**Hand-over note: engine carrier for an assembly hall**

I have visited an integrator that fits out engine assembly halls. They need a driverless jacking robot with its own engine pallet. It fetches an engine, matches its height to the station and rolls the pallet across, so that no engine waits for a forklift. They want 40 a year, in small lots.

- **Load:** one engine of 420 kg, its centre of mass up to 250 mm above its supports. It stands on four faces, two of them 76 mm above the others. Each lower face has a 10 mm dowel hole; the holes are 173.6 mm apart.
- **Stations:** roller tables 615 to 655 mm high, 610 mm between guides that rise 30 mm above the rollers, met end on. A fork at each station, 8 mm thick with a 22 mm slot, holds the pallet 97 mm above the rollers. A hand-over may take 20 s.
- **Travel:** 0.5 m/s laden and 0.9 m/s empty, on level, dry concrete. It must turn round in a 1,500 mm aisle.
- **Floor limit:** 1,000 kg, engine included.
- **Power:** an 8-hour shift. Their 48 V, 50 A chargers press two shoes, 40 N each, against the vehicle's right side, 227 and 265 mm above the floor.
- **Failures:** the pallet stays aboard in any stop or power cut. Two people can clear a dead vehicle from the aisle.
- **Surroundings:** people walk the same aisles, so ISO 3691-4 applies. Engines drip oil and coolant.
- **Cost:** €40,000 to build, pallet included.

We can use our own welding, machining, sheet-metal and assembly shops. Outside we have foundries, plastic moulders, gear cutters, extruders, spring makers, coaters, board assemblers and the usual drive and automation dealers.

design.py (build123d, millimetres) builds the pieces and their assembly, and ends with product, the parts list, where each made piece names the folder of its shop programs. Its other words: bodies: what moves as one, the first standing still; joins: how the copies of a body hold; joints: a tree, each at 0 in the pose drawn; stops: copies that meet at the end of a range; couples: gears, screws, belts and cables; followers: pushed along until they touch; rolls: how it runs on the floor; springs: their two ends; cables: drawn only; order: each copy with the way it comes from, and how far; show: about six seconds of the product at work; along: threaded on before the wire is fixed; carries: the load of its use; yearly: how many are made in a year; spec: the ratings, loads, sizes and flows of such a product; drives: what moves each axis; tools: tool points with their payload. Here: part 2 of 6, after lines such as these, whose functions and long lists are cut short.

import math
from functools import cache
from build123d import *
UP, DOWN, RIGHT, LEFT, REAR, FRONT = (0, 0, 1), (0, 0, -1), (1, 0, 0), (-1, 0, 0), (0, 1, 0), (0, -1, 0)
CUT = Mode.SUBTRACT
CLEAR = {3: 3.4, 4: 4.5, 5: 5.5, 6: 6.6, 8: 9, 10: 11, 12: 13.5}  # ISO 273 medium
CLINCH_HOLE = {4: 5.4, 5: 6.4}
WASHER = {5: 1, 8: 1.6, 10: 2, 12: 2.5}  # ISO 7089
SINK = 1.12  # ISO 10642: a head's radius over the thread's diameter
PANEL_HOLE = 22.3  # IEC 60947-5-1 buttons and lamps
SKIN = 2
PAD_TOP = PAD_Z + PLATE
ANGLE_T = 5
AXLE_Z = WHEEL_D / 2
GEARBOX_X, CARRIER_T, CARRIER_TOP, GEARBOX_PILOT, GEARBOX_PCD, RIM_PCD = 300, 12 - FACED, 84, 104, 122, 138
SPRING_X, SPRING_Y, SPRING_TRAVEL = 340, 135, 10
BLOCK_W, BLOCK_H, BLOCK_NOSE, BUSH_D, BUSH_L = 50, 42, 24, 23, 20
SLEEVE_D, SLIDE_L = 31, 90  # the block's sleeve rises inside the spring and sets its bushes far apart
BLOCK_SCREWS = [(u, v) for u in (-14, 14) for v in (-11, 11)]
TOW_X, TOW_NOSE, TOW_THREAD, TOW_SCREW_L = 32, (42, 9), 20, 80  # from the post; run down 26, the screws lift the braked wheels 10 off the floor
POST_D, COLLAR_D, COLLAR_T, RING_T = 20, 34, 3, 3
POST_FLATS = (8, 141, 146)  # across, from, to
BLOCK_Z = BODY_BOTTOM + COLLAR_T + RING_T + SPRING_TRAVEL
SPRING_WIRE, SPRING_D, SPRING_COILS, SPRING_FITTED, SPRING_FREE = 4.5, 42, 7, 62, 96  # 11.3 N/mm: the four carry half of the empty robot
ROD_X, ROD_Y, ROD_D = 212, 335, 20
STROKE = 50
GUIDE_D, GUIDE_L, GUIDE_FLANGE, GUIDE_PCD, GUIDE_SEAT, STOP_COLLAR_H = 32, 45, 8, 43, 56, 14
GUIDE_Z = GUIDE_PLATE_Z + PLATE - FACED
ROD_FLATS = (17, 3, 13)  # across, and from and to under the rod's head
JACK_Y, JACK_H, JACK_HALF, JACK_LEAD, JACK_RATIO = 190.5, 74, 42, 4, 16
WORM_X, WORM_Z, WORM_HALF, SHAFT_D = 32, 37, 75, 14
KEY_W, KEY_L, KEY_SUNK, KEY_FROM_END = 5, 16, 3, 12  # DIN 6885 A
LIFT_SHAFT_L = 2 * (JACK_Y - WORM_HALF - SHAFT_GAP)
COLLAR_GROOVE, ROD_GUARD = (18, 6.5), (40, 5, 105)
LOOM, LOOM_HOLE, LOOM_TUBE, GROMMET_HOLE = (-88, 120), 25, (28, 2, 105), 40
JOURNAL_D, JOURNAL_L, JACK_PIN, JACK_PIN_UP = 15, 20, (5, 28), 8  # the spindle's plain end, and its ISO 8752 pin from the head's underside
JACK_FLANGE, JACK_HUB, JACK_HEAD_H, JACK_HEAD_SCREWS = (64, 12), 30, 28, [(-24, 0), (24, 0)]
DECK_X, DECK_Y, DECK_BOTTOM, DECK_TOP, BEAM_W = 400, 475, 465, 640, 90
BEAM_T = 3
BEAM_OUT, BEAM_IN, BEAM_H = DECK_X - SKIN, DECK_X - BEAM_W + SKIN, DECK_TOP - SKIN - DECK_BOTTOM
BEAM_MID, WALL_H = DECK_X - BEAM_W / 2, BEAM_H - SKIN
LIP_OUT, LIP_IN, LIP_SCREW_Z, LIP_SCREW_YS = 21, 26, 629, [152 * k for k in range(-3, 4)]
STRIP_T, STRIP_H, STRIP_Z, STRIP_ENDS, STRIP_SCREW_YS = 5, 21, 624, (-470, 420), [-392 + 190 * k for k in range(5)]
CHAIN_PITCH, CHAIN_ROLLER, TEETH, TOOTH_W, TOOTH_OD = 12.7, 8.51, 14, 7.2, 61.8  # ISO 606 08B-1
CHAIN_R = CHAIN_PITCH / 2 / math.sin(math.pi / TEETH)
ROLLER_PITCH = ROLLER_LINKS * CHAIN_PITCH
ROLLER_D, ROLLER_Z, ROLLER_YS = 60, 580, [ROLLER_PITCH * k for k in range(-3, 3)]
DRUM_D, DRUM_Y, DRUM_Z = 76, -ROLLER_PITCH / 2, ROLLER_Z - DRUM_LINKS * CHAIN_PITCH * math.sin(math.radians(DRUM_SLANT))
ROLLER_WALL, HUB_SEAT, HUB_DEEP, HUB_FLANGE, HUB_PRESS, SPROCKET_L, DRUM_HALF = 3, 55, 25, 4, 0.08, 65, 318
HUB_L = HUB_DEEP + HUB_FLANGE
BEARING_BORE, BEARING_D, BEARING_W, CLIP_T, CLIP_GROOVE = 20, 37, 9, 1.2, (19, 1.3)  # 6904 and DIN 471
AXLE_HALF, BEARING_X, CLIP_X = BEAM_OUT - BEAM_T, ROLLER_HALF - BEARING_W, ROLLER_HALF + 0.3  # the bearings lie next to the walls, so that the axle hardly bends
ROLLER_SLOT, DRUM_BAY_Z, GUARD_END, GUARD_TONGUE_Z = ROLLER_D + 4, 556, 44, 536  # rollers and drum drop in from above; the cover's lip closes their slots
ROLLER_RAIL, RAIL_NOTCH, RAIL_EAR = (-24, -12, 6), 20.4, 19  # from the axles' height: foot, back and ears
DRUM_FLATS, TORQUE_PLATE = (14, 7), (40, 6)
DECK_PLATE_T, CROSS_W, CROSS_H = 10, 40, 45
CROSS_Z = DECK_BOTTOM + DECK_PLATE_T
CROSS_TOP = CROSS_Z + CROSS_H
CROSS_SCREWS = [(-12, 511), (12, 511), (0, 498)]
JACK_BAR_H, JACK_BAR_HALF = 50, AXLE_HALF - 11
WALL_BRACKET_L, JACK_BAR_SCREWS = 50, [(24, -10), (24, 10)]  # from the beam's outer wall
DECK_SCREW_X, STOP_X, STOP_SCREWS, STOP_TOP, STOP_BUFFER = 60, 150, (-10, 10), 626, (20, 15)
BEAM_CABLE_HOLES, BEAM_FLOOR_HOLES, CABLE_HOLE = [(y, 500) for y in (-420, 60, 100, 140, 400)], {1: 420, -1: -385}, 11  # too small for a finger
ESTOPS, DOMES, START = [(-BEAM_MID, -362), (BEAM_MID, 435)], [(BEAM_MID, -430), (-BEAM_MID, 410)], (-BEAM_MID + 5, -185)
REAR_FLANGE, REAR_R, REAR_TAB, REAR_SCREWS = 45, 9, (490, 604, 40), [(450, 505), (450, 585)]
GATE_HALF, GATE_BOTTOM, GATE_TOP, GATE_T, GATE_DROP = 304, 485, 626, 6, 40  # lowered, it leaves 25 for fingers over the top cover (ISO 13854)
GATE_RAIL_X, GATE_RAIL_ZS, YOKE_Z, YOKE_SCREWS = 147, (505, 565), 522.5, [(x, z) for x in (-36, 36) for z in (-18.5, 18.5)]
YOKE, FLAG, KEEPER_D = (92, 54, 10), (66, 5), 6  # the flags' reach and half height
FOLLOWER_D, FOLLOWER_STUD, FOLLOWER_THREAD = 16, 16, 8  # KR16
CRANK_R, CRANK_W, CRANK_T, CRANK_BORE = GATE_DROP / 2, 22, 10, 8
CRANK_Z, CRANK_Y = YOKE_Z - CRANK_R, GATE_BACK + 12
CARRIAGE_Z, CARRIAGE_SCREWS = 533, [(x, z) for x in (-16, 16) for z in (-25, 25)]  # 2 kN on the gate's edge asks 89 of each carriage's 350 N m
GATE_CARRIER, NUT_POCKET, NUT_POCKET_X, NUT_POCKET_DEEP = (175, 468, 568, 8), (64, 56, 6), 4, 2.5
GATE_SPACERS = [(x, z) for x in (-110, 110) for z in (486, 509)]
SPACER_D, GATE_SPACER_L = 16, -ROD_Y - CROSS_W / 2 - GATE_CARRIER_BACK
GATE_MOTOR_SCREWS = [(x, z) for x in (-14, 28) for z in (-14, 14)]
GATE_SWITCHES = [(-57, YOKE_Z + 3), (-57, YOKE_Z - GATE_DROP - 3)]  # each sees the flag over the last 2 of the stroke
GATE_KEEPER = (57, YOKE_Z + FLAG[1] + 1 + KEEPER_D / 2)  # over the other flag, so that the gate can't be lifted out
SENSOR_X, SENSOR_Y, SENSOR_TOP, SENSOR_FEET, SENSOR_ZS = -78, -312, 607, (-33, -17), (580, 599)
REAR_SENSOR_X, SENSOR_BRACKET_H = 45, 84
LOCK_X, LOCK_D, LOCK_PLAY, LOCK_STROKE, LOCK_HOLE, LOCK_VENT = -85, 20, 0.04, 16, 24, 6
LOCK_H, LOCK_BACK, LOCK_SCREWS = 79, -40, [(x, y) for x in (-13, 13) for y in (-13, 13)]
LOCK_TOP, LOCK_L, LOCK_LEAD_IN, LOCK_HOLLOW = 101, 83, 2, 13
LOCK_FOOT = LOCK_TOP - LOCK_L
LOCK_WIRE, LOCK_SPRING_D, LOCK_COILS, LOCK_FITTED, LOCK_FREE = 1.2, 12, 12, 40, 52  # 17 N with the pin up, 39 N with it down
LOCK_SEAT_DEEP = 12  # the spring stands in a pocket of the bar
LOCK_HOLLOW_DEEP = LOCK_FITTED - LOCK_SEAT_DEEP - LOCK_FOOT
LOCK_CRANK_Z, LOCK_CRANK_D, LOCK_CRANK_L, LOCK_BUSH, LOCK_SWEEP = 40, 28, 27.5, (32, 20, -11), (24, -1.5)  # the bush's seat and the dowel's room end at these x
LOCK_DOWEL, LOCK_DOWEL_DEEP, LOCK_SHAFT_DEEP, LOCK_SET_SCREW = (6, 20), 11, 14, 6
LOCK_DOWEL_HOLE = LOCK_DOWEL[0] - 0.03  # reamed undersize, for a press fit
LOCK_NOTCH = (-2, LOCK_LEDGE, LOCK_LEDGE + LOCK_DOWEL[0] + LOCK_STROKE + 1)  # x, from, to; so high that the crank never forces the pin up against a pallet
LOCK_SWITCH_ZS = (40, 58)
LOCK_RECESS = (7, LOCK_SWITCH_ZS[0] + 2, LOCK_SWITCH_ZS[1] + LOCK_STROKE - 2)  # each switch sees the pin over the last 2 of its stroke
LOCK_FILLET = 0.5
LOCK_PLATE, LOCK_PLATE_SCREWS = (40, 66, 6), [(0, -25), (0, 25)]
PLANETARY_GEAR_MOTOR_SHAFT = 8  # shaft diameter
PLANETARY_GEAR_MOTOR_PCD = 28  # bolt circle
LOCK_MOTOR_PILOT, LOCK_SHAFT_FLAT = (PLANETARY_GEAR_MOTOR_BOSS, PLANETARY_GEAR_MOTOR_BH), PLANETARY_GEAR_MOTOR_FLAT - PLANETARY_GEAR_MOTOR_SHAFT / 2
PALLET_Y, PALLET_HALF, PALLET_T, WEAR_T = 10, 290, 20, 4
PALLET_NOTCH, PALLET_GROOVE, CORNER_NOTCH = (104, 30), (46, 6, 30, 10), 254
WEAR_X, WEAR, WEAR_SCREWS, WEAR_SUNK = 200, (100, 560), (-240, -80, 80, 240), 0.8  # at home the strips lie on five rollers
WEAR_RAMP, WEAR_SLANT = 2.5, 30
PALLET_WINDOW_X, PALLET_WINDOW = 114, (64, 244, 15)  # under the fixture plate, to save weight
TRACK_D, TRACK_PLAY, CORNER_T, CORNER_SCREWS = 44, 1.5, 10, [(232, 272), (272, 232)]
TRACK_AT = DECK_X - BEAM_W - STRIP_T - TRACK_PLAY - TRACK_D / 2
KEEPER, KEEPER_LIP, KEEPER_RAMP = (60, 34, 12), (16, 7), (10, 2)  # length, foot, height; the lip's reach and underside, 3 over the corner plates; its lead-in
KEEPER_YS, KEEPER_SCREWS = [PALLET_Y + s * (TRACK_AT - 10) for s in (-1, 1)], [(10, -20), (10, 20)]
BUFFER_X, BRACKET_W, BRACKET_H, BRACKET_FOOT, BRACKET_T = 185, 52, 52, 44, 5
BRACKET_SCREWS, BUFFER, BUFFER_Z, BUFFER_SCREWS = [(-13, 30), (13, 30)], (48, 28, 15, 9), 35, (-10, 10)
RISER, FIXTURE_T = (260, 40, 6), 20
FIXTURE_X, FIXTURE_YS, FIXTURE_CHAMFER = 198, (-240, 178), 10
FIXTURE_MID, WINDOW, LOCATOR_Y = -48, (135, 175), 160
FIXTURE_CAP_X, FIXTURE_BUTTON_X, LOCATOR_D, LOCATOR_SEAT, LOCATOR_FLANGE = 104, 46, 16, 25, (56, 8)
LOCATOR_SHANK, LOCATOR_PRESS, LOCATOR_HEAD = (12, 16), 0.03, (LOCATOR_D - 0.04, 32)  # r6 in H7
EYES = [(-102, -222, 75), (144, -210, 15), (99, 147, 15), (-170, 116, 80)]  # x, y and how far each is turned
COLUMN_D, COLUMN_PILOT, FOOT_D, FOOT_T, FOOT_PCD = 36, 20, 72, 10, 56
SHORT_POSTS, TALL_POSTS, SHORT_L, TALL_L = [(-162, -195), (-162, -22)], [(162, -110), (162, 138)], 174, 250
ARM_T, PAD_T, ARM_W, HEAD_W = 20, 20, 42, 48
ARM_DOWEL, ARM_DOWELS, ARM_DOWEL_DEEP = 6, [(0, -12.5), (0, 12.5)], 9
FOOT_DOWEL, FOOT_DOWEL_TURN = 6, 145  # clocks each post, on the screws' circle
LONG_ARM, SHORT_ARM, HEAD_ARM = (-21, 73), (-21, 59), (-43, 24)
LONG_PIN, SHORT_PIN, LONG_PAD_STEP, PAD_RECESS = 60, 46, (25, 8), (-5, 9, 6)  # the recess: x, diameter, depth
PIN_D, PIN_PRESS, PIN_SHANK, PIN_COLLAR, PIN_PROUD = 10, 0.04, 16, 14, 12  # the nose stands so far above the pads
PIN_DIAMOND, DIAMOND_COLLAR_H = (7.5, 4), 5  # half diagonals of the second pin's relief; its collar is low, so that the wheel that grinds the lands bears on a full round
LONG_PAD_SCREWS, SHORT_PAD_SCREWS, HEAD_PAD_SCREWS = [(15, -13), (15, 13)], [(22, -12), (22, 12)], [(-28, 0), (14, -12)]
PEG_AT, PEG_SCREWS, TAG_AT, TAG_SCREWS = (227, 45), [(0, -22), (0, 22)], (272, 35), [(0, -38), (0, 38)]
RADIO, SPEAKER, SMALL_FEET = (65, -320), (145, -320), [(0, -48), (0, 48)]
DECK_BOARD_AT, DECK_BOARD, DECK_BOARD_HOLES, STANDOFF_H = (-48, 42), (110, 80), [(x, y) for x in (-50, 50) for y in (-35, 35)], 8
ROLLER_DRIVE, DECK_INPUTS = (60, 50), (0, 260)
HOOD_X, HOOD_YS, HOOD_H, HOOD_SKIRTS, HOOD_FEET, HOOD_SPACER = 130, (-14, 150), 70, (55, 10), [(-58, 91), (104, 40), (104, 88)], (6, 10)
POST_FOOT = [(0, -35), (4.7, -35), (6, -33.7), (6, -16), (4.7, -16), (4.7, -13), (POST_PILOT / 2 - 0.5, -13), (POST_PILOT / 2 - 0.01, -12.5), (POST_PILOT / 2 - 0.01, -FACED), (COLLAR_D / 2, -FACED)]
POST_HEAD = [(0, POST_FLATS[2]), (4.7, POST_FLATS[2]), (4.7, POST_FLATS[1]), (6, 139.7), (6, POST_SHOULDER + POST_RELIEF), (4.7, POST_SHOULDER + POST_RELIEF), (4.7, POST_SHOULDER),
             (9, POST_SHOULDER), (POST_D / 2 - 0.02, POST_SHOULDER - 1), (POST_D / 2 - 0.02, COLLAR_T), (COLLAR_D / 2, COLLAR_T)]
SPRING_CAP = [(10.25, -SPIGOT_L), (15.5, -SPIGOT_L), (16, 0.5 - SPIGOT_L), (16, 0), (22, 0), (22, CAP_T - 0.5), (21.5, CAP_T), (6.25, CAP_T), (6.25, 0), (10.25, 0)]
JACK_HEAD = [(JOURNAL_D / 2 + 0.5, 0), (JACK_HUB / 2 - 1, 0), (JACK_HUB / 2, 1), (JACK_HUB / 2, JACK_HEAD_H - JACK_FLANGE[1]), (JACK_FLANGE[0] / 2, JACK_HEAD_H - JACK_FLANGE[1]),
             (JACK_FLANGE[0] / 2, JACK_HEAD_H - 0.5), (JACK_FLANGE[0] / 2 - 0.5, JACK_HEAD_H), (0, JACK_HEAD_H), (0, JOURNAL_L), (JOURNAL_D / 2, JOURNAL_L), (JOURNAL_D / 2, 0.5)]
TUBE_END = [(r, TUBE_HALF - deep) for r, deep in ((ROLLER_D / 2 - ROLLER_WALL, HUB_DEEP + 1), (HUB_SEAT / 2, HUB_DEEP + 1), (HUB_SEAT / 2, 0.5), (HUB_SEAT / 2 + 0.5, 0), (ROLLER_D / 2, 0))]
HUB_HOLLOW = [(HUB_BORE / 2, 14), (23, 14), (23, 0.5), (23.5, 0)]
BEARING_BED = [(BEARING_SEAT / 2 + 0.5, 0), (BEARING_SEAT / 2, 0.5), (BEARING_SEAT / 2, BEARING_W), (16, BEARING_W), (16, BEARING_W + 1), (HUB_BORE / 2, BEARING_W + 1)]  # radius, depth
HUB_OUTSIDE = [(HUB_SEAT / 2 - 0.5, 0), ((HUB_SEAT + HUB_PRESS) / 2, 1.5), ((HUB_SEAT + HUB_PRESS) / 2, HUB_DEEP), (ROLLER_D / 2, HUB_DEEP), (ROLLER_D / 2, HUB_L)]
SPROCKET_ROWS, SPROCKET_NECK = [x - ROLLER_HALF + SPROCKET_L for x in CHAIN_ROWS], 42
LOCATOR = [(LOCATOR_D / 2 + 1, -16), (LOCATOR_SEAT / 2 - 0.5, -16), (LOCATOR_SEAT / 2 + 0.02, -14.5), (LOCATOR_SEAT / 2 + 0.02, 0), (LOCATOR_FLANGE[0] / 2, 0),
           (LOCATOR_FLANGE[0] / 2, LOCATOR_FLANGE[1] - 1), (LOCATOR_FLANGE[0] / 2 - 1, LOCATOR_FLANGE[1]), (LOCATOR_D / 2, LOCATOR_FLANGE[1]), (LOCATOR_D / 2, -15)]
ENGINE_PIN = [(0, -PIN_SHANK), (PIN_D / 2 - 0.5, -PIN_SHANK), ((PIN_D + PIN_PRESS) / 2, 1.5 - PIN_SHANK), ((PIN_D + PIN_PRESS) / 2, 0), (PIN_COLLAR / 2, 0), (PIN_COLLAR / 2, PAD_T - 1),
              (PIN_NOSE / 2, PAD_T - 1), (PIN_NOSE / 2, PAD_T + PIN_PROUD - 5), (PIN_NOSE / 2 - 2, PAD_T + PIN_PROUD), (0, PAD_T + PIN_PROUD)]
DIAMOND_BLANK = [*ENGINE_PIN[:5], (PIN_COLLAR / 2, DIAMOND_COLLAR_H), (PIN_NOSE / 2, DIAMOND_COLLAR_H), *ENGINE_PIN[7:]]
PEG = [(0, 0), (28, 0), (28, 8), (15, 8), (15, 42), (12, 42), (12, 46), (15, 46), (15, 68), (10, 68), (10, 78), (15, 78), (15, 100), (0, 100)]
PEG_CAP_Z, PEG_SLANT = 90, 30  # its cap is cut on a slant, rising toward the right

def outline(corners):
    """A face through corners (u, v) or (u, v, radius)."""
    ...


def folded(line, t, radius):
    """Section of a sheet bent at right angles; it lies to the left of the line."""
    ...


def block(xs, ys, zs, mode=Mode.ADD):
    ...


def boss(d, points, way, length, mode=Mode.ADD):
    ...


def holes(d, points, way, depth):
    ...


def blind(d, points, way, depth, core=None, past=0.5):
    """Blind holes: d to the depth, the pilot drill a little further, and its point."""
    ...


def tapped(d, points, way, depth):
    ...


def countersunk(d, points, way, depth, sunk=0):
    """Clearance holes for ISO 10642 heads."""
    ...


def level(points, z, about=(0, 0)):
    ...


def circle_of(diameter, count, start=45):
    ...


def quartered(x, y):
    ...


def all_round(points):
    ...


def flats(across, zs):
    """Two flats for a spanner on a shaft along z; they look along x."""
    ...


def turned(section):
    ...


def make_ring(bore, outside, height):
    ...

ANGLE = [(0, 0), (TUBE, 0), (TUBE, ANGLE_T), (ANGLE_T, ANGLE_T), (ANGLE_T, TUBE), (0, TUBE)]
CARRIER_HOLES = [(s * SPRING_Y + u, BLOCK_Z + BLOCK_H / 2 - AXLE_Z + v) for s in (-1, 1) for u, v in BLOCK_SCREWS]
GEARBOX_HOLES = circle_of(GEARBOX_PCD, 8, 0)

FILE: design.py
GEARBOX_SCREWS = GEARBOX_HOLES[:5]


def make_wheel_carrier():
    """About the wheel's axis, x along the travel. The arch is open below: wheel, gearbox and motor drop out through the floor as one."""
    low, end, arch = BLOCK_Z - AXLE_Z, SPRING_Y + BLOCK_W / 2, GEARBOX_PILOT + 0.5
    half = [(end, low, 4), (end, low + BLOCK_H, 4), (50, CARRIER_TOP, 40)]
    with BuildPart() as carrier:
        with BuildSketch():
            add(outline(half + [(-c[0], *c[1:]) for c in half[::-1]]))
            with Locations((0, low)):
                SlotCenterToCenter(-2 * low, arch, rotation=90, mode=CUT)
        extrude(amount=CARRIER_T)
        holes(CLEAR[6], level(GEARBOX_SCREWS, 0), UP, CARRIER_T)
        holes(CLEAR[8], level(CARRIER_HOLES, 0), UP, CARRIER_T)
    return carrier.part


def make_slide_block():
    """Its nose takes the towing screw."""
    back, (tip, wide) = GEARBOX_X - SPRING_X, TOW_NOSE
    half = [(back, -BLOCK_W / 2), (BLOCK_NOSE, -BLOCK_W / 2, 10), (tip, -wide, 6)]
    with BuildPart() as slider:
        with BuildSketch():
            add(outline(half + [(c[0], -c[1], *c[2:]) for c in half[::-1]]))
        extrude(amount=BLOCK_H)
        boss(SLEEVE_D, [(0, 0, 0)], UP, SLIDE_L)
        holes(BUSH_D, [(0, 0, 0)], UP, SLIDE_L)
        chamfer([e for e in slider.edges().filter_by(GeomType.CIRCLE) if abs(e.radius - BUSH_D / 2) < 0.01], 0.4)
        tapped(8, [(back, u, BLOCK_H / 2 + v) for u, v in BLOCK_SCREWS], RIGHT, 20)
        holes(8, [(TOW_X, 0, 0)], UP, BLOCK_H)
        holes(CLEAR[10], [(TOW_X, 0, 0)], UP, BLOCK_H - TOW_THREAD)
    return slider.part


def make_spring_post():
    with BuildPart() as post:
        add(turned(POST_FOOT + POST_HEAD[::-1]))
        flats(POST_FLATS[0], POST_FLATS[1:])
    return post.part


def make_spring_cap():
    return turned(SPRING_CAP)


def make_suspension_spring():
    return make_ring(SPRING_D - 2 * SPRING_WIRE, SPRING_D, SPRING_FITTED)


def make_stop_ring():
    return make_ring(POST_D + 0.5, COLLAR_D, RING_T)


def chamfered_bar(d, length, edge=1):
    return [(0, 0), (d / 2 - edge, 0), (d / 2, edge), (d / 2, length - edge), (d / 2 - edge, length), (0, length)]


ROD_L = DECK_BOTTOM - PAD_TOP
ROD_PLAY = 0.04
COLLAR_Z = GUIDE_Z + GUIDE_FLANGE - GUIDE_L - STROKE - STOP_COLLAR_H
ROD_GROOVE_Z = COLLAR_Z + (STOP_COLLAR_H - COLLAR_GROOVE[1]) / 2 - PAD_TOP


def make_guide_rod():
    with BuildPart() as rod:
        add(turned(chamfered_bar(ROD_D - ROD_PLAY, ROD_L)))
        with Locations((0, 0, ROD_GROOVE_Z)):
            add(make_ring(COLLAR_GROOVE[0], ROD_D + 2, COLLAR_GROOVE[1]), mode=CUT)  # the collar's screw stands in it
        flats(ROD_FLATS[0], [ROD_L - z for z in ROD_FLATS[1:]])
        tapped(12, [(0, 0, ROD_L)], DOWN, 24)
    return rod.part


def make_jack_head():
    """The spindle's end bears on the floor of its bore; the cross pin keeps the spindle from turning."""
    with BuildPart() as head:
        add(turned(JACK_HEAD))
        holes(JACK_PIN[0], [(0, -JACK_HUB / 2, JACK_PIN_UP)], REAR, JACK_HUB)
        holes(8, level(JACK_HEAD_SCREWS, JACK_HEAD_H), DOWN, JACK_FLANGE[1])
    return head.part


LIFT_KEYS = (-LIFT_SHAFT_L / 2 + KEY_FROM_END, LIFT_SHAFT_L / 2 - KEY_FROM_END)


def make_lift_shaft():
    """Along y, keyways up."""
    with BuildPart() as shaft:
        boss(SHAFT_D, [(0, -LIFT_SHAFT_L / 2, 0)], REAR, LIFT_SHAFT_L)
        chamfer(shaft.edges().filter_by(GeomType.CIRCLE), 0.5)
        with BuildSketch(Plane.XY.offset(SHAFT_D / 2 - KEY_SUNK)):
            with Locations(*[(0, y) for y in LIFT_KEYS]):
                SlotOverall(KEY_L, KEY_W, rotation=90)
        extrude(amount=KEY_W, mode=CUT)
    return shaft.part


# ---------------------------------------------------------------- deck
AXLES = [(y, ROLLER_Z) for y in ROLLER_YS] + [(DRUM_Y, DRUM_Z)]
CROSS_ENDS = [(s * ROD_Y + dy, z) for s in (-1, 1) for dy, z in CROSS_SCREWS]
DECK_FEET = level(SMALL_FEET, 0, ROLLER_DRIVE) + [(DECK_INPUTS[0] + y, DECK_INPUTS[1] + x) for x, y in SMALL_FEET] + HOOD_FEET
LOCK_FEET = level(LOCK_SCREWS, 0, (LOCK_X, -JACK_Y))
STOP_FEET = [(s * STOP_X + dx, ROD_Y) for s in (-1, 1) for dx in STOP_SCREWS]
JACK_FEET = [(x, y + dy) for y in (-JACK_Y, JACK_Y) for x, dy in JACK_HEAD_SCREWS]
LIP_NUT_YS = [y for y in LIP_SCREW_YS if y not in ROLLER_YS]  # the screw over an axle is tapped into the wall, where a nut would stand in the axle's way
STRIP_LIP_YS = [y for y in STRIP_SCREW_YS if any(abs(y - slot) < ROLLER_SLOT / 2 for slot in ROLLER_YS)]  # over a slot, the strip's nut sits in the cover's lip
STRIP_WALL_YS = [y for y in STRIP_SCREW_YS if y not in STRIP_LIP_YS]


def make_deck_base():
    with BuildPart() as plate:
        with BuildSketch():
            end, wing = ROD_Y + CROSS_W / 2, ROD_X + 25
            half = [(wing, -end, 5), (wing, -end + 48, 8), (112, -end + 75, 30), (112, end - 75, 30), (wing, end - 48, 8), (wing, end, 5)]
            add(outline(half + [(-c[0], *c[1:]) for c in half[::-1]]))
            for y, long in ((-92, 150), (-261, 90)):
                with Locations((0, y)):
                    RectangleRounded(176, long, 20, mode=CUT)
        extrude(amount=DECK_PLATE_T)
        holes(CLEAR[12], level(quartered(ROD_X, ROD_Y), 0), UP, DECK_PLATE_T)
        holes(CLEAR[8], level(quartered(DECK_SCREW_X, ROD_Y) + STOP_FEET + JACK_FEET, 0), UP, DECK_PLATE_T)
        holes(CLEAR[6], LOCK_FEET, UP, DECK_PLATE_T)
        holes(LOCK_VENT, [(LOCK_X, -JACK_Y, 0)], UP, DECK_PLATE_T)
        holes(10, level([(0, -ROD_Y), (0, ROD_Y)], 0), UP, DECK_PLATE_T)
        holes(LOOM_HOLE, level([LOOM], 0), UP, DECK_PLATE_T)  # M25 x 1.5 for the gland
        holes(5, level(DECK_FEET, 0), UP, DECK_PLATE_T)
        holes(3, level(DECK_BOARD_HOLES, 0, DECK_BOARD_AT), UP, DECK_PLATE_T)
    return plate.part


def make_loom_tube():
    """Takes the deck's cables through the top cover without touching it."""
    d, wall, long = LOOM_TUBE
    return make_ring(d - 2 * wall, d, long)


def make_drip_hood():
    """Over the deck board and the roller drive; its underside lies on z = 0."""
    (front, rear), (long, short) = HOOD_YS, HOOD_SKIRTS
    with BuildPart() as hood:
        with BuildSketch(Plane.YZ):
            add(folded([(front, -long), (front, 0), (rear, 0), (rear, -short)], SKIN, SKIN))
        extrude(amount=HOOD_X, both=True)
        holes(CLEAR[5], level(HOOD_FEET, 0), UP, SKIN)
    return hood.part


def make_hood_spacer():
    return make_ring(*HOOD_SPACER, HOOD_H)


def cross_bar(front):
    """Along x, its underside on z = 0."""
    with BuildPart() as bar:
        block((-AXLE_HALF, AXLE_HALF), (-CROSS_W / 2, CROSS_W / 2), (0, CROSS_H))
        for s in (-1, 1):
            tapped(8, [(s * AXLE_HALF, dy, z - CROSS_Z) for dy, z in CROSS_SCREWS], (-s, 0, 0), 20)
        holes(CLEAR[12], [(-ROD_X, 0, 0), (ROD_X, 0, 0)], UP, CROSS_H)
        tapped(8, [(-DECK_SCREW_X, 0, 0), (DECK_SCREW_X, 0, 0)], UP, 18)
        blind(10, [(0, 0, 0)], UP, 18)
        if front:
            holes(CLEAR[8], [(x, -CROSS_W / 2, z - CROSS_Z) for x, z in GATE_SPACERS], REAR, CROSS_W)
            tapped(5, [(SENSOR_X, SENSOR_Y + y + ROD_Y, CROSS_H) for y in SENSOR_FEET], DOWN, 11)
        else:
            holes(CLEAR[8], [(x, 0, 0) for x, _ in STOP_FEET], UP, CROSS_H)
    return bar.part


def make_front_cross_bar():
    return cross_bar(True)


def make_rear_cross_bar():
    return cross_bar(False)


JACK_BAR_FEET = [(s * (AXLE_HALF - x), y) for s in (1, -1) for x, y in JACK_BAR_SCREWS]


def make_jack_bar():
    """Carries one jack's force to the beams' outer walls; the front one takes the pallet lock, the rear one a sensor."""
    with BuildPart() as bar:
        block((-JACK_BAR_HALF, JACK_BAR_HALF), (-CROSS_W / 2, CROSS_W / 2), (0, JACK_BAR_H))
        holes(CLEAR[8], level(JACK_HEAD_SCREWS, 0), UP, JACK_BAR_H)
        tapped(8, level(JACK_BAR_FEET, JACK_BAR_H), DOWN, 18)
        tapped(5, [(REAR_SENSOR_X - y, 0, JACK_BAR_H) for y in SENSOR_FEET], DOWN, 11)
        holes(CLEAR[6], level(LOCK_SCREWS, 0, (LOCK_X, 0)), UP, JACK_BAR_H)
        holes(LOCK_VENT, [(LOCK_X, 0, 0)], UP, JACK_BAR_H)  # vents and drains the room under the lock's pin
        holes(LOCK_HOLLOW, [(LOCK_X, 0, JACK_BAR_H)], DOWN, LOCK_SEAT_DEEP)
    return bar.part


def make_lock_housing():
    """About the pin; it stands between two rollers. The crank's bush comes in from the left, the switches from the right."""
    seat, _, shoulder = LOCK_BUSH
    with BuildPart() as housing:
        block((LOCK_BACK, CROSS_W / 2), (-CROSS_W / 2, CROSS_W / 2), (0, LOCK_H))
        holes(LOCK_D, [(0, 0, 0)], UP, LOCK_H)
        holes(seat, [(LOCK_BACK, 0, LOCK_CRANK_Z)], RIGHT, shoulder - LOCK_BACK)
        chamfer([housing.edges().filter_by(GeomType.CIRCLE).sort_by(axis)[end] for axis, end in ((Axis.Z, -1), (Axis.X, 0))], 0.5)
        holes(LOCK_SWEEP[0], [(LOCK_BACK, 0, LOCK_CRANK_Z)], RIGHT, LOCK_SWEEP[1] - LOCK_BACK)
        holes(8, [(CROSS_W / 2, 0, z) for z in LOCK_SWITCH_ZS], LEFT, CROSS_W / 2)  # M8 x 1
        tapped(5, [(LOCK_BACK, y, LOCK_CRANK_Z + z) for y, z in LOCK_PLATE_SCREWS], RIGHT, 12)
        tapped(6, level(LOCK_SCREWS, 0), UP, 13)
    return housing.part


def make_lock_pin():
    """A spring lifts it into the pallet; the crank's dowel bears on the notch's ledge and draws it down for a transfer."""
    with BuildPart() as pin:
        boss(LOCK_D - LOCK_PLAY, [(0, 0, 0)], UP, LOCK_L)
        chamfer(pin.edges().sort_by(Axis.Z)[-1], LOCK_LEAD_IN)
        chamfer(pin.edges().sort_by(Axis.Z)[0], 0.5)
        holes(LOCK_HOLLOW, [(0, 0, 0)], UP, LOCK_HOLLOW_DEEP)
        with BuildSketch(Plane.XZ):
            for x, low, high in (LOCK_NOTCH, LOCK_RECESS):
                with Locations((x + math.copysign(LOCK_D / 2, x), (low + high) / 2 - LOCK_FOOT)):
                    RectangleRounded(LOCK_D, high - low, LOCK_FILLET)
        extrude(amount=LOCK_D, both=True, mode=CUT)
    return pin.part


def make_lock_spring():
    return make_ring(LOCK_SPRING_D - 2 * LOCK_WIRE, LOCK_SPRING_D, LOCK_FITTED)


LOCK_CRANK = chamfered_bar(LOCK_CRANK_D - 0.03, LOCK_CRANK_L, 0.5)


def make_lock_crank():
    """Runs in a bush of its own, so that the motor's shaft carries only torque: 3 N m pull 375 N, enough with 900 N leaning on the pin."""
    with BuildPart() as crank:
        add(turned(LOCK_CRANK))
        blind(PLANETARY_GEAR_MOTOR_SHAFT, [(0, 0, 0)], UP, LOCK_SHAFT_DEEP)
        blind(LOCK_DOWEL_HOLE, [(0, LOCK_STROKE / 2, LOCK_CRANK_L)], DOWN, LOCK_DOWEL_DEEP)
        holes(4, [(0, 0, LOCK_SET_SCREW)], RIGHT, LOCK_CRANK_D)
    return crank.part


def make_lock_motor_plate():
    """The motor bears on z = 0."""
    wide, high, t = LOCK_PLATE
    with BuildPart() as plate:
        with BuildSketch():
            RectangleRounded(wide, high, 6)
        extrude(amount=t)
        holes(CLEAR[8], [(0, 0, 0)], UP, t)
        holes(LOCK_MOTOR_PILOT[0] + 0.1, [(0, 0, 0)], UP, LOCK_MOTOR_PILOT[1] + 0.5)
        countersunk(3, level(circle_of(PLANETARY_GEAR_MOTOR_PCD, 4), t), DOWN, t, 0.2)
        holes(CLEAR[5], level(LOCK_PLATE_SCREWS, 0), UP, t)
    return plate.part


def make_wall_bracket():
    """Its heel lies on the x axis; the leg along y sits on the jack bar, the other hangs down the beam's outer wall."""
    with BuildPart() as bracket:
        with BuildSketch(Plane.YZ):
            add(outline(ANGLE))
        extrude(amount=WALL_BRACKET_L / 2, both=True)
        holes(CLEAR[8], [(y, x, 0) for x, y in JACK_BAR_SCREWS], UP, ANGLE_T)
    return bracket.part


def beam_angle(side):
    """Outer wall and floor; the outer face lies on x = 0, the underside on z = 0."""
    inward, across = LEFT, BEAM_OUT - BEAM_IN
    with BuildPart() as angle:
        with BuildSketch(Plane.XZ):
            add(folded([(-across, 0), (0, 0), (0, WALL_H)], BEAM_T, BEAM_T))
        extrude(amount=DECK_Y - BEAM_T, both=True)
        holes(CLEAR[10], [(0, y, z - DECK_BOTTOM) for y, z in AXLES], inward, BEAM_T)
        holes(CLEAR[8], [(0, y, z - DECK_BOTTOM) for y, z in CROSS_ENDS], inward, BEAM_T)
        for y in LIP_SCREW_YS:
            holes(CLINCH_HOLE[4] if y in LIP_NUT_YS else 4, [(0, y, LIP_SCREW_Z - DECK_BOTTOM)], inward, BEAM_T)
        holes(CABLE_HOLE, [(BEAM_MID - BEAM_OUT, BEAM_FLOOR_HOLES[side], 0)], UP, BEAM_T)  # the stop button's cable
        if side < 0:
            mirror(about=Plane.YZ, mode=Mode.REPLACE)
    return angle.part


def make_right_beam():
    return beam_angle(1)


def make_left_beam():
    return beam_angle(-1)


def make_torque_plate():
    """A fork, open at the top, for the flats of the drum motor's axle."""
    (d, t), half = TORQUE_PLATE, DRUM_FLATS[0] / 2 + 0.1
    with BuildPart() as plate:
        with BuildSketch(mode=Mode.PRIVATE) as slot:
            Circle(BEARING_BORE / 2 + 0.15)
            Rectangle(2 * half, d, mode=Mode.INTERSECT)
            add(outline([(half, 0), (half, d / 2 - 6), (half + 3, d / 2), (-half - 3, d / 2), (-half, d / 2 - 6), (-half, 0)]))
        boss(d, [(0, 0, 0)], UP, t)
        extrude(slot.sketch, t, mode=CUT)
    return plate.part

def make_roller_rail():
    """Three roller axles rest in its notches; about the middle one."""
    foot, back, ears = ROLLER_RAIL
    notches, end = (ROLLER_PITCH, 0, -ROLLER_PITCH), ROLLER_PITCH + RAIL_EAR
    top = [(x + side * RAIL_EAR, y, 3) for x in notches for side, y in ((1, back), (1, ears), (-1, ears), (-1, back))]
    with BuildPart() as rail:
        with BuildSketch():
            add(outline([(-end, foot, 3), (end, foot, 3)] + top[1:-1]))
            with Locations(*[(x, RAIL_NOTCH - BEARING_BORE / 2) for x in notches]):
                SlotOverall(2 * RAIL_NOTCH, RAIL_NOTCH, rotation=90, mode=CUT)
        extrude(amount=BEAM_T)
    return rail.part


def make_beam_wall():
    """x along the deck, y up from the beam's underside."""
    low = lambda points: [(y, z - DECK_BOTTOM, 0) for y, z in points]
    with BuildPart() as wall:
        with BuildSketch():
            with Locations((0, (WALL_H + BEAM_T) / 2)):
                Rectangle(2 * (DECK_Y - BEAM_T), WALL_H - BEAM_T)
            for y, high in ((ROD_Y, CROSS_H), (JACK_Y, JACK_BAR_H)):
                with Locations(*low([(s * y, CROSS_Z + high / 2) for s in (-1, 1)])):
                    RectangleRounded(CROSS_W + 2, high + 2, 1.5, mode=CUT)
            with Locations(*low([(y, z + WALL_H / 2) for y, z in AXLES])):
                SlotCenterToCenter(WALL_H, ROLLER_SLOT, rotation=90, mode=CUT)
            with Locations(*low([(DRUM_Y, DRUM_BAY_Z + WALL_H / 2)])):
                Rectangle(ROLLER_PITCH, WALL_H, mode=CUT)
        extrude(amount=BEAM_T)
        holes(CABLE_HOLE, low(BEAM_CABLE_HOLES), UP, BEAM_T)
        holes(CLINCH_HOLE[4], low([(y, STRIP_Z) for y in STRIP_WALL_YS]), UP, BEAM_T)
        holes(CLINCH_HOLE[5], low(REAR_SCREWS), UP, BEAM_T)
    return wall.part


def make_beam_cap():
    with BuildPart() as cap:
        with BuildSketch():
            half = (BEAM_OUT - BEAM_IN) / 2
            add(outline([(-half, 0, 2 * BEAM_T), (half, 0, 2 * BEAM_T), (half, BEAM_H, SKIN), (-half, BEAM_H, SKIN)]))
        extrude(amount=BEAM_T)
    return cap.part


def beam_cover(side):
    """Its top lies on z = 0, about the beam's middle. The inner lip reaches down round the rollers and the drum, and keeps fingers from the chains."""
    front, rear, tongue = ROLLER_YS[0] - GUARD_END, ROLLER_YS[-1] + GUARD_END, (ROLLER_PITCH - ROLLER_SLOT) / 2
    lip, level_z, tip = -LIP_IN, ROLLER_Z - DECK_TOP, GUARD_TONGUE_Z - DECK_TOP
    with BuildPart() as cover:
        with BuildSketch(Plane.XZ):
            add(folded([(BEAM_W / 2, -LIP_OUT), (BEAM_W / 2, 0), (-BEAM_W / 2, 0), (-BEAM_W / 2, -LIP_IN)], SKIN, SKIN))
        extrude(amount=DECK_Y, both=True)
        with BuildSketch(Plane.YZ.offset(-BEAM_W / 2)):
            add(outline([(front, lip), (front, level_z, 4), (DRUM_Y - tongue, level_z), (DRUM_Y - tongue, tip), (DRUM_Y + tongue, tip), (DRUM_Y + tongue, level_z), (rear, level_z, 4), (rear, lip)]))
            with Locations(*[(y, z - DECK_TOP) for y, z in AXLES]):
                Circle(ROLLER_SLOT / 2, mode=CUT)
        extrude(amount=SKIN)
        holes(CLEAR[4], [(BEAM_W / 2, y, LIP_SCREW_Z - DECK_TOP) for y in LIP_SCREW_YS], LEFT, SKIN)
        holes(CLINCH_HOLE[5], [(x - BEAM_W / 2, y + dy, 0) for y in KEEPER_YS for x, dy in KEEPER_SCREWS], DOWN, SKIN)
        for y in STRIP_SCREW_YS:
            holes(CLINCH_HOLE[4] if y in STRIP_LIP_YS else CLEAR[4], [(-BEAM_W / 2, y, STRIP_Z - DECK_TOP)], RIGHT, SKIN)
        holes(PANEL_HOLE, [(abs(x) - BEAM_MID, y, 0) for x, y in [*ESTOPS, *DOMES, START] if x * side > 0], DOWN, SKIN)
        if side < 0:
            mirror(about=Plane.YZ, mode=Mode.REPLACE)
    return cover.part


def make_right_beam_cover():
    return beam_cover(1)


def make_left_beam_cover():
    return beam_cover(-1)


def make_guide_strip():
    """x along the deck; the running face is on top."""
    with BuildPart() as strip:
        with BuildSketch():
            with Locations((sum(STRIP_ENDS) / 2, 0)):
                RectangleRounded(STRIP_ENDS[1] - STRIP_ENDS[0], STRIP_H, 2)
        extrude(amount=STRIP_T)
        countersunk(4, [(y, 0, STRIP_T) for y in STRIP_SCREW_YS], DOWN, STRIP_T)
    return strip.part


def make_pallet_keeper():
    """Stands on a beam's cover, whose inner edge lies on x = 0; the lip reaches over the pallet's corner plate and is ramped at both ends."""
    (long, foot, high), (reach, low), (run, rise) = KEEPER, KEEPER_LIP, KEEPER_RAMP
    with BuildPart() as keeper:
        with BuildSketch(Plane.XZ):
            add(outline([(-reach, low), (0, low), (0, 0), (foot, 0), (foot, high), (-reach, high)]))
        extrude(amount=long / 2, both=True)
        with BuildSketch(Plane.YZ.offset(-reach / 2)):
            add(outline([(long / 2 - run, low), (long / 2, low), (long / 2, low + rise)]))
            mirror(about=Plane.YZ)
        extrude(amount=reach / 2, both=True, mode=CUT)
        holes(CLEAR[5], level(KEEPER_SCREWS, 0), UP, high)
    return keeper.part


def make_rear_panel():
    """The outer face lies on y = 0."""
    low, high, reach = REAR_TAB
    with BuildPart() as panel:
        with BuildSketch(Plane.YZ):
            add(folded([(0, GATE_BOTTOM), (0, DECK_TOP), (-REAR_FLANGE, DECK_TOP)], BEAM_T, REAR_R))
        extrude(amount=GATE_HALF, both=True)
        with BuildSketch(Plane.XY.offset(low)):
            add(folded([(BEAM_IN, -reach), (BEAM_IN, 0), (-BEAM_IN, 0), (-BEAM_IN, -reach)], BEAM_T, BEAM_T))
        extrude(amount=high - low)
        holes(CLEAR[5], [(-BEAM_IN, y - DECK_Y, z) for y, z in REAR_SCREWS], RIGHT, 2 * BEAM_IN)
    return panel.part


def make_roller_tube():
    return turned(TUBE_END + [(r, -z) for r, z in TUBE_END[::-1]])


def make_roller_axle():
    with BuildPart() as axle:
        boss(BEARING_BORE, [(0, 0, -AXLE_HALF)], UP, 2 * AXLE_HALF)
        chamfer(axle.edges().filter_by(GeomType.CIRCLE), 0.5)
        with Locations((0, 0, CLIP_X), (0, 0, -CLIP_X - CLIP_GROOVE[1])):
            add(make_ring(CLIP_GROOVE[0], BEARING_BORE + 2, CLIP_GROOVE[1]), mode=CUT)
        for s in (-1, 1):
            tapped(10, [(0, 0, s * AXLE_HALF)], (0, 0, -s), 25)
    return axle.part


def bearing_bed(end):
    return [(r, end - deep) for r, deep in BEARING_BED]


def make_roller_hub():
    return turned(HUB_HOLLOW + HUB_OUTSIDE + bearing_bed(HUB_L))


def tooth_gap():
    """The room between two teeth, ISO 606, about the +x axis: three-point arcs from tip to tip."""
    seat, flank, half = 0.505 * CHAIN_ROLLER, 0.12 * CHAIN_ROLLER * (TEETH + 2), math.radians(70 - 45 / TEETH)
    end = Vector(CHAIN_R - seat * math.cos(half), seat * math.sin(half))
    centre = Vector(CHAIN_R - (seat + flank) * math.cos(half), (seat + flank) * math.sin(half))
    on, tip = (centre + (end - centre).rotate(Axis.Z, a) for a in (10, 20))
    return tip, on, end, Vector(CHAIN_R - seat, 0)


def cut_teeth(rows):
    """Two rows of teeth; a gap lies on the +y axis."""
    tip, on, end, root = tooth_gap()
    other = lambda p: Vector(p.X, -p.Y)
    gap = Face(Wire([Edge.make_three_point_arc(tip, on, end), Edge.make_three_point_arc(end, root, other(end)),
                     Edge.make_three_point_arc(other(end), other(on), other(tip)), Edge.make_line(other(tip), tip)]))
    for z in rows:
        extrude([Pos(0, 0, z) * Rot(0, 0, 90 + 360 * k / TEETH) * gap for k in range(TEETH)], TOOTH_W / 2, both=True, mode=CUT)


def sprocket_blank(rows):
    """Outline of the two rims, whose teeth narrow toward their tips."""
    neck, root, tip, w, side = SPROCKET_NECK / 2, TOOTH_OD / 2 - 5, TOOTH_OD / 2, TOOTH_W / 2, 1
    return [p for z in rows for p in ((neck, z - w), (root, z - w), (tip, z - w + side), (tip, z + w - side), (root, z + w), (neck, z + w))]


def make_sprocket_hub():
    with BuildPart() as hub:
        add(turned(HUB_HOLLOW + HUB_OUTSIDE + [(SPROCKET_NECK / 2, HUB_L)] + sprocket_blank(SPROCKET_ROWS)[:-1] + bearing_bed(SPROCKET_L)))
        cut_teeth(SPROCKET_ROWS)
    return hub.part


def make_gate():
    """x across, y the height above the floor; z = 0 is its back."""
    with BuildPart() as gate:
        with BuildSketch():
            with Locations((0, (GATE_BOTTOM + GATE_TOP) / 2)):
                RectangleRounded(2 * GATE_HALF, GATE_TOP - GATE_BOTTOM, 3)
        extrude(amount=GATE_T)
        holes(5, [(s * GATE_RAIL_X, z, 0) for s in (-1, 1) for z in GATE_RAIL_ZS], UP, GATE_T)
        holes(CLEAR[5], level(YOKE_SCREWS, 0, (0, YOKE_Z)), UP, GATE_T)
    return gate.part


YOKE_TRACK = (GATE_DROP + FOLLOWER_D + 2) / 2


def make_gate_yoke():
    """Open below: it only rests on the follower, so the gate comes down with no more than its weight."""
    x, y, (reach, flag) = YOKE[0] / 2, YOKE[1] / 2, FLAG
    half = [(YOKE_TRACK, FOLLOWER_D / 2, 4), (YOKE_TRACK, -y, 2), (x, -y, 4), (x, -flag, 3), (reach, -flag, 2), (reach, flag, 2), (x, flag, 3), (x, y, 4)]
    with BuildPart() as yoke:
        with BuildSketch():
            add(outline(half + [(-c[0], *c[1:]) for c in half[::-1]]))
        extrude(amount=YOKE[2])
        holes(5, level(YOKE_SCREWS, 0), UP, YOKE[2])
    return yoke.part


def make_gate_crank():
    with BuildPart() as crank:
        with BuildSketch():
            with Locations((0, CRANK_R / 2)):
                SlotCenterToCenter(CRANK_R, CRANK_W, rotation=90)
        extrude(amount=CRANK_T)
        holes(CRANK_BORE, [(0, 0, 0)], UP, CRANK_T)
        holes(6, [(0, CRANK_R, 0)], UP, CRANK_T)
        holes(4, [(CRANK_W / 2, 0, CRANK_T / 2)], LEFT, CRANK_W / 2)
    return crank.part


CARRIAGE_HOLES = [(s * GATE_RAIL_X + x, CARRIAGE_Z + z) for s in (-1, 1) for x, z in CARRIAGE_SCREWS]


def make_gate_carrier():
    half, low, high, t = GATE_CARRIER
    with BuildPart() as carrier:
        with BuildSketch():
            with Locations((0, (low + high) / 2)):
                RectangleRounded(2 * half, high - low, 6)
        extrude(amount=t)
        with BuildSketch(Plane.XY.offset(t)):
            with Locations((NUT_POCKET_X, CRANK_Z)):
                RectangleRounded(*NUT_POCKET)  # room for the follower's nut
        extrude(amount=-NUT_POCKET_DEEP, mode=CUT)
        holes(11, [(0, CRANK_Z, 0)], UP, t)
        holes(CLEAR[5], level(CARRIAGE_HOLES, 0), UP, t)
        countersunk(4, level(GATE_MOTOR_SCREWS, t - NUT_POCKET_DEEP, (0, CRANK_Z)), DOWN, t)
        holes(KEEPER_D, level([GATE_KEEPER], 0), UP, t)
        holes(8, level(GATE_SPACERS + GATE_SWITCHES, 0), UP, t)
    return carrier.part


def make_gate_spacer():
    return make_ring(CLEAR[8], SPACER_D, GATE_SPACER_L)


STOP_H = STOP_TOP - CROSS_TOP


def make_stop_block():
    with BuildPart() as stop:
        block((-CROSS_W / 2, CROSS_W / 2), (-CROSS_W / 2, CROSS_W / 2), (0, STOP_H))
        tapped(8, [(x, 0, 0) for x in STOP_SCREWS], UP, 18)
        tapped(6, [(0, -CROSS_W / 2, STOP_H - STOP_BUFFER[0] / 2)], REAR, 17)
    return stop.part


def make_sensor_bracket():
    """The back of its upright lies on y = 0; with its slots it suits the cross bar and the higher jack bar."""
    step = JACK_BAR_H - CROSS_H
    with BuildPart() as bracket:
        with BuildSketch(Plane.YZ):
            add(folded([(SENSOR_FEET[0] - 8, 0), (0, 0), (0, SENSOR_BRACKET_H)], SKIN, SKIN))
        extrude(amount=10, both=True)
        holes(CLEAR[5], [(0, y, 0) for y in SENSOR_FEET], UP, SKIN)
        with BuildSketch(Plane.XZ):
            with Locations(*[(0, z - CROSS_TOP - step / 2) for z in SENSOR_ZS]):
                SlotCenterToCenter(step, CLEAR[3], rotation=90)
        extrude(amount=SKIN, mode=CUT)
    return bracket.part


# ---------------------------------------------------------------- pallet
BRACKET_FEET = all_round([(s * BUFFER_X + x, y - PALLET_HALF) for s in (-1, 1) for x, y in BRACKET_SCREWS])
LOCATORS = [(0, FIXTURE_MID - LOCATOR_Y), (0, FIXTURE_MID + LOCATOR_Y)]
FIXTURE_CAPS, FIXTURE_BUTTONS = ([(s * x, FIXTURE_MID - s * LOCATOR_Y) for s in (1, -1)] for x in (FIXTURE_CAP_X, FIXTURE_BUTTON_X))
WEAR_FEET = [(s * WEAR_X, y) for s in (-1, 1) for y in WEAR_SCREWS]
COLUMNS = SHORT_POSTS + TALL_POSTS
FOOT_SCREWS = [p for at in COLUMNS for p in level(circle_of(FOOT_PCD, 4, 10), 0, at)]
FOOT_DOWELS = [p for at in COLUMNS for p in level(circle_of(FOOT_PCD, 1, FOOT_DOWEL_TURN), 0, at)]
PALLET_M6 = BRACKET_FEET + all_round(CORNER_SCREWS) + level(PEG_SCREWS, 0, PEG_AT)


def make_pallet_base():
    edge, notch, (wide, deep) = PALLET_HALF, CORNER_NOTCH, PALLET_NOTCH
    half = [(-notch, -edge, 4), (-wide / 2, -edge, 14), (-wide / 2, deep - edge, 6), (wide / 2, deep - edge, 6), (wide / 2, -edge, 14), (notch, -edge, 4),
            (notch, -notch, 10), (edge, -notch, 4), (edge, notch, 4), (notch, notch, 10)]
    with BuildPart() as base:
        with BuildSketch():
            add(outline(half + [(-c[0], -c[1], c[2]) for c in half]))
            with Locations((-PALLET_WINDOW_X, FIXTURE_MID), (PALLET_WINDOW_X, FIXTURE_MID)):
                RectangleRounded(*PALLET_WINDOW, mode=CUT)
        extrude(amount=PALLET_T)
        with BuildSketch(Plane.XY.offset(PALLET_T)):
            with Locations((0, deep - edge)):
                RectangleRounded(PALLET_GROOVE[0], 2 * PALLET_GROOVE[2], PALLET_GROOVE[3])  # room for the line's stop
        extrude(amount=-PALLET_GROOVE[1], mode=CUT)
        holes(6, level(PALLET_M6, 0), UP, PALLET_T)
        holes(5, level(TAG_SCREWS, 0, TAG_AT), UP, PALLET_T)
        holes(10, level(FIXTURE_CAPS + FIXTURE_BUTTONS, 0), UP, PALLET_T)
        holes(LOCATOR_SHANK[0], level(LOCATORS, 0), UP, PALLET_T)
        holes(LOCK_HOLE, [(LOCK_X, -JACK_Y - PALLET_Y, 0)], UP, PALLET_T)  # for the lock's pin, under the front riser
        tapped(4, level(WEAR_FEET, 0), UP, 10)
    return base.part


def make_wear_strip():
    """It runs on its top face, which is ramped at both ends."""
    end, run = WEAR[1] / 2, WEAR_RAMP / math.tan(math.radians(WEAR_SLANT))
    with BuildPart() as strip:
        with BuildSketch():
            RectangleRounded(*WEAR, 10)
        extrude(amount=WEAR_T)
        with BuildSketch(Plane.YZ):
            add(outline([(end - run, WEAR_T), (end, WEAR_T - WEAR_RAMP), (end, WEAR_T)]))
            mirror(about=Plane.YZ)
        extrude(amount=WEAR[0], both=True, mode=CUT)
        countersunk(4, [(0, y, WEAR_T) for y in WEAR_SCREWS], DOWN, WEAR_T, WEAR_SUNK)
    return strip.part


def make_corner_plate():
    """About its guide roller."""
    with BuildPart() as plate:
        with BuildSketch():
            add(outline([(-65, -28, 4), (-28, -65, 4), (12, -65, 4), (18, -20, 10), (18, 18, 16), (-20, 18, 10), (-65, 12, 4)]))
        extrude(amount=CORNER_T)
        holes(CLEAR[10], [(0, 0, 0)], UP, CORNER_T)
        countersunk(6, level(CORNER_SCREWS, CORNER_T, (-TRACK_AT, -TRACK_AT)), DOWN, CORNER_T)
    return plate.part


def make_buffer_bracket():
    """Its outer face lies on y = 0."""
    with BuildPart() as bracket:
        with BuildSketch(Plane.YZ):
            add(folded([(0, BRACKET_H), (0, 0), (BRACKET_FOOT, 0)], BRACKET_T, BRACKET_T))
        extrude(amount=BRACKET_W / 2, both=True)
        fillet(bracket.edges().filter_by(Axis.Y).group_by(Axis.Z)[-1], 8)
        holes(CLEAR[6], level(BRACKET_SCREWS, 0), UP, BRACKET_T)
        holes(5, [(x, 0, BUFFER_Z) for x in BUFFER_SCREWS], REAR, BRACKET_T)
    return bracket.part


BUFFER_SEAT, BUFFER_EDGE = 7, 1.5


def make_buffer():
    wide, high, thick, radius = BUFFER
    with BuildPart() as pad:
        with BuildSketch():
            RectangleRounded(wide, high, radius)
        extrude(amount=thick)
        chamfer(pad.edges().group_by(Axis.Z)[-1], BUFFER_EDGE)
        holes(CLEAR[5], [(x, 0, 0) for x in BUFFER_SCREWS], UP, thick)
        holes(10, [(x, 0, BUFFER_SEAT) for x in BUFFER_SCREWS], UP, thick)
    return pad.part


def make_riser():
    with BuildPart() as strip:
        with BuildSketch():
            RectangleRounded(RISER[0], RISER[1], 5)
        extrude(amount=RISER[2])
        holes(LOCATOR_D + 1, [(0, 0, 0)], UP, RISER[2])
        holes(CLEAR[10], [(FIXTURE_CAP_X, 0, 0), (FIXTURE_BUTTON_X, 0, 0)], UP, RISER[2])
    return strip.part


def make_fixture_plate():
    with BuildPart() as plate:
        with BuildSketch() as blank:
            with Locations((0, sum(FIXTURE_YS) / 2)):
                Rectangle(2 * FIXTURE_X, FIXTURE_YS[1] - FIXTURE_YS[0])
            chamfer(blank.vertices(), FIXTURE_CHAMFER)
            with Locations((0, FIXTURE_MID)):
                RectangleRounded(*WINDOW, 10, mode=CUT)
        extrude(amount=FIXTURE_T)
        holes(COLUMN_PILOT, level(COLUMNS, 0), UP, FIXTURE_T)
        holes(8, level(FOOT_SCREWS, 0), UP, FIXTURE_T)
        holes(FOOT_DOWEL, FOOT_DOWELS, UP, FIXTURE_T)
        holes(10, level(EYES, 0), UP, FIXTURE_T)
        holes(CLEAR[10], level(FIXTURE_CAPS + FIXTURE_BUTTONS, 0), UP, FIXTURE_T)
        holes(LOCATOR_SEAT, level(LOCATORS, 0), UP, FIXTURE_T)
    return plate.part


def make_locating_bush():
    return turned(LOCATOR)


def make_locating_peg():
    with BuildPart() as peg:
        add(turned(PEG))
        split(bisect_by=Plane.XY.offset(PEG_CAP_Z).rotated((0, -PEG_SLANT, 0)), keep=Keep.BOTTOM)
        holes(CLEAR[6], level(PEG_SCREWS, 0), UP, PEG[2][1])
    return peg.part


def make_post_foot():
    with BuildPart() as foot:
        boss(FOOT_D, [(0, 0, 0)], UP, FOOT_T)
        holes(COLUMN_PILOT, [(0, 0, 0)], UP, FOOT_T)
        chamfer(foot.edges().group_by(Axis.Z)[-1], 1)
        holes(CLEAR[8], level(circle_of(FOOT_PCD, 4, 10), 0), UP, FOOT_T)
        holes(FOOT_DOWEL, level(circle_of(FOOT_PCD, 1, FOOT_DOWEL_TURN), 0), UP, FOOT_T)
    return foot.part


def column_section(length):
    """The pilot passes through the foot, which is welded on, into the fixture plate."""
    r = COLUMN_PILOT / 2
    return [(0, -22), (r - 1, -22), (r - 0.02, -21), (r - 0.02, 0), (COLUMN_D / 2, 0), (COLUMN_D / 2, length - 0.5), (COLUMN_D / 2 - 0.5, length), (0, length)]


def column(length):
    with BuildPart() as post:
        add(turned(column_section(length)))
        tapped(10, [(0, 0, length)], DOWN, 18)
        blind(ARM_DOWEL, level(ARM_DOWELS, length), DOWN, ARM_DOWEL_DEEP)
    return post.part


def make_short_post():
    return column(SHORT_L)


def make_tall_post():
    return column(TALL_L)


def head_outline(ends, width, radius):
    return outline([(ends[0], -width / 2, radius), (ends[1], -width / 2, radius), (ends[1], width / 2, radius), (ends[0], width / 2, radius)])


def arm(ends, width, radius, screws, pin=None):
    with BuildPart() as plate:
        with BuildSketch():
            add(head_outline(ends, width, radius))
        extrude(amount=ARM_T)
        countersunk(10, [(0, 0, ARM_T)], DOWN, ARM_T)
        blind(ARM_DOWEL, level(ARM_DOWELS, 0), UP, ARM_DOWEL_DEEP)
        holes(5, level(screws, 0), UP, ARM_T)
        if pin:
            holes(PIN_D, [(pin, 0, 0)], UP, ARM_T)
    return plate.part


def make_long_arm():
    return arm(LONG_ARM, ARM_W, 12, LONG_PAD_SCREWS, LONG_PIN)


def make_short_arm():
    return arm(SHORT_ARM, ARM_W, 12, SHORT_PAD_SCREWS, SHORT_PIN)


def make_head_plate():
    return arm(HEAD_ARM, HEAD_W, 20, HEAD_PAD_SCREWS)


PAD_SEAT, PAD_BORE, PAD_EDGE, CROWN_EDGE = 6, 9.5, 2, 8
PAD_PIN_HOLE = PIN_COLLAR + 0.5


def pad(ends, width, radius, edge, screws, pin=None, step=None):
    with BuildPart() as seat:
        with BuildSketch():
            add(head_outline(ends, width, radius))
        extrude(amount=PAD_T)
        chamfer(seat.edges().group_by(Axis.Z)[-1], edge)
        if step:
            block((step[0], ends[1]), (-width, width), (step[1], PAD_T), CUT)
            x, d, deep = PAD_RECESS
            blind(d, [(x, -width / 2, PAD_T / 2)], REAR, deep, d, 0)
        if pin:
            holes(PAD_PIN_HOLE, [(pin, 0, 0)], UP, PAD_T)
        holes(CLEAR[5], level(screws, 0), UP, PAD_T)
        holes(PAD_BORE, level(screws, PAD_SEAT), UP, PAD_T)
    return seat.part


def make_step_pad():
    return pad(LONG_ARM, ARM_W, 12, PAD_EDGE, LONG_PAD_SCREWS, LONG_PIN, LONG_PAD_STEP)


def make_flat_pad():
    return pad(SHORT_ARM, ARM_W, 12, PAD_EDGE, SHORT_PAD_SCREWS, SHORT_PIN)


def make_crowned_pad():
    return pad(HEAD_ARM, HEAD_W, 20, CROWN_EDGE, HEAD_PAD_SCREWS)


def make_engine_pin():
    return turned(ENGINE_PIN)


PIN_RELIEF = [(PIN_DIAMOND[0], 0), (0, PIN_DIAMOND[1]), (-PIN_DIAMOND[0], 0), (0, -PIN_DIAMOND[1])]


def make_diamond_pin():
    """Its lands lie along x, across the line to the round pin: it only keeps the engine from turning."""
    with BuildPart() as pin:
        add(turned(DIAMOND_BLANK))
        with BuildSketch(Plane.XY.offset(PAD_T - 1)):
            Circle(PIN_COLLAR)
            add(outline(PIN_RELIEF), mode=CUT)
        extrude(amount=PIN_PROUD + 1, mode=CUT)
    return pin.part


# ---------------------------------------------------------------- standard parts
HEAD = {3: (5.5, 2.5), 4: (7, 3), 5: (8.5, 4), 6: (10, 5), 8: (13, 6), 10: (16, 8), 12: (18, 10)}  # ISO 4762: across, key
BUTTON = {4: (7.6, 2.2, 2.5), 5: (9.5, 2.75, 3), 6: (10.5, 3.3, 4), 8: (14, 4.4, 5), 10: (17.5, 5.5, 6)}  # ISO 7380: across, high, key
NUT = {4: (7, 3.2), 6: (10, 5.2), 8: (13, 6.8), 10: (16, 8.4), 12: (18, 10.8)}  # ISO 4032: across flats, high
LOCK_NUT = {4: 5, 6: 7, 10: 11.4, 12: 14.4}  # high over the nylon insert
HEXAGON_HEAD = {8: 5.3}  # ISO 4017: high


def hexagon(across, z, height, mode=Mode.ADD):
    extrude(Pos(0, 0, z) * outline(circle_of(across / math.cos(math.pi / 6), 6, 0)), height, mode=mode)


@cache
def make_fastener(name):
    """A screw, nut, washer or pin by its name in the standard."""
    kind, size = name.split()
    d, length = (int(v) for v in (size.lstrip("M") + "x0").split("x")[:2])
    r, tip = d / 2, min(0.6, 0.12 * d)
    shank = [(0, -length), (r - tip, -length), (r, tip - length)]
    with BuildPart() as part:
        if kind == "ISO4762":
            across, key = HEAD[d]
            add(turned(shank + [(r, 0), (across / 2, 0), (across / 2, 0.9 * d), (across / 2 - 0.08 * d, d), (0, d)]))
            hexagon(key, 0.45 * d, d, CUT)
        elif kind == "ISO7380":
            across, high, key = BUTTON[d]
            add(turned(shank + [(r, 0), (across / 2, 0), (across / 2, 0.15 * high), (0.4 * across, 0.7 * high, 0.3 * across), (0.2 * across, high), (0, high)]))
            hexagon(key, 0.4 * high, high, CUT)
        elif kind == "ISO10642":
            add(turned(shank + [(r, -0.62 * d), (SINK * d, 0), (0, 0)]))
            hexagon(0.6 * d, -0.44 * d, d, CUT)
        elif kind == "ISO4017":
            add(turned(shank + [(r, 0), (0, 0)]))
            hexagon(NUT[d][0], 0, HEXAGON_HEAD[d])
        elif kind == "ISO4026":
            add(turned(shank + [(r, 0), (0, 0)]))
            hexagon(r, -0.39 * length, length, CUT)
        elif kind == "ISO10511":
            hexagon(NUT[d][0], 0, NUT[d][1])
            boss(1.4 * d, [(0, 0, 0)], UP, LOCK_NUT[d])
            holes(d, [(0, 0, 0)], UP, 2 * d)
        elif kind in ("ISO4032", "ISO4035"):
            hexagon(NUT[d][0], 0, NUT[d][1] if kind == "ISO4032" else d / 2)
            holes(d, [(0, 0, 0)], UP, d)
        elif kind == "ISO7089":
            add(make_ring({5: 5.3, 8: 8.4, 10: 10.5, 12: 13}[d], 2 * d, WASHER[d]))
        elif kind == "ISO2338":
            add(turned(chamfered_bar(d, length, d / 10)))
        elif kind == "CLINCH":
            boss(CLINCH_HOLE[d] + (2.5 if d == 4 else 2.3), [(0, 0, 0)], UP, 2)
            boss(CLINCH_HOLE[d], [(0, 0, 0)], DOWN, 0.9)
            holes(d, [(0, 0, 2)], DOWN, 3)
    return part.part


def make_weld_stud():
    return turned([(0, -0.03), (2.75, -0.03), (2.75, 0.8), (2, 0.8), (2, 16), (0, 16)])


def make_loom_gland():
    with BuildPart() as gland:
        add(turned([(8.5, -9), (LOOM_HOLE / 2, -9), (LOOM_HOLE / 2, 0), (14.4, 0), (14.4, 30, 5), (8.5, 30)]))
        hexagon(30, 0, 7)
        hexagon(30, 8, 11)
        holes(17, [(0, 0, 0)], UP, 30)
    return gland.part
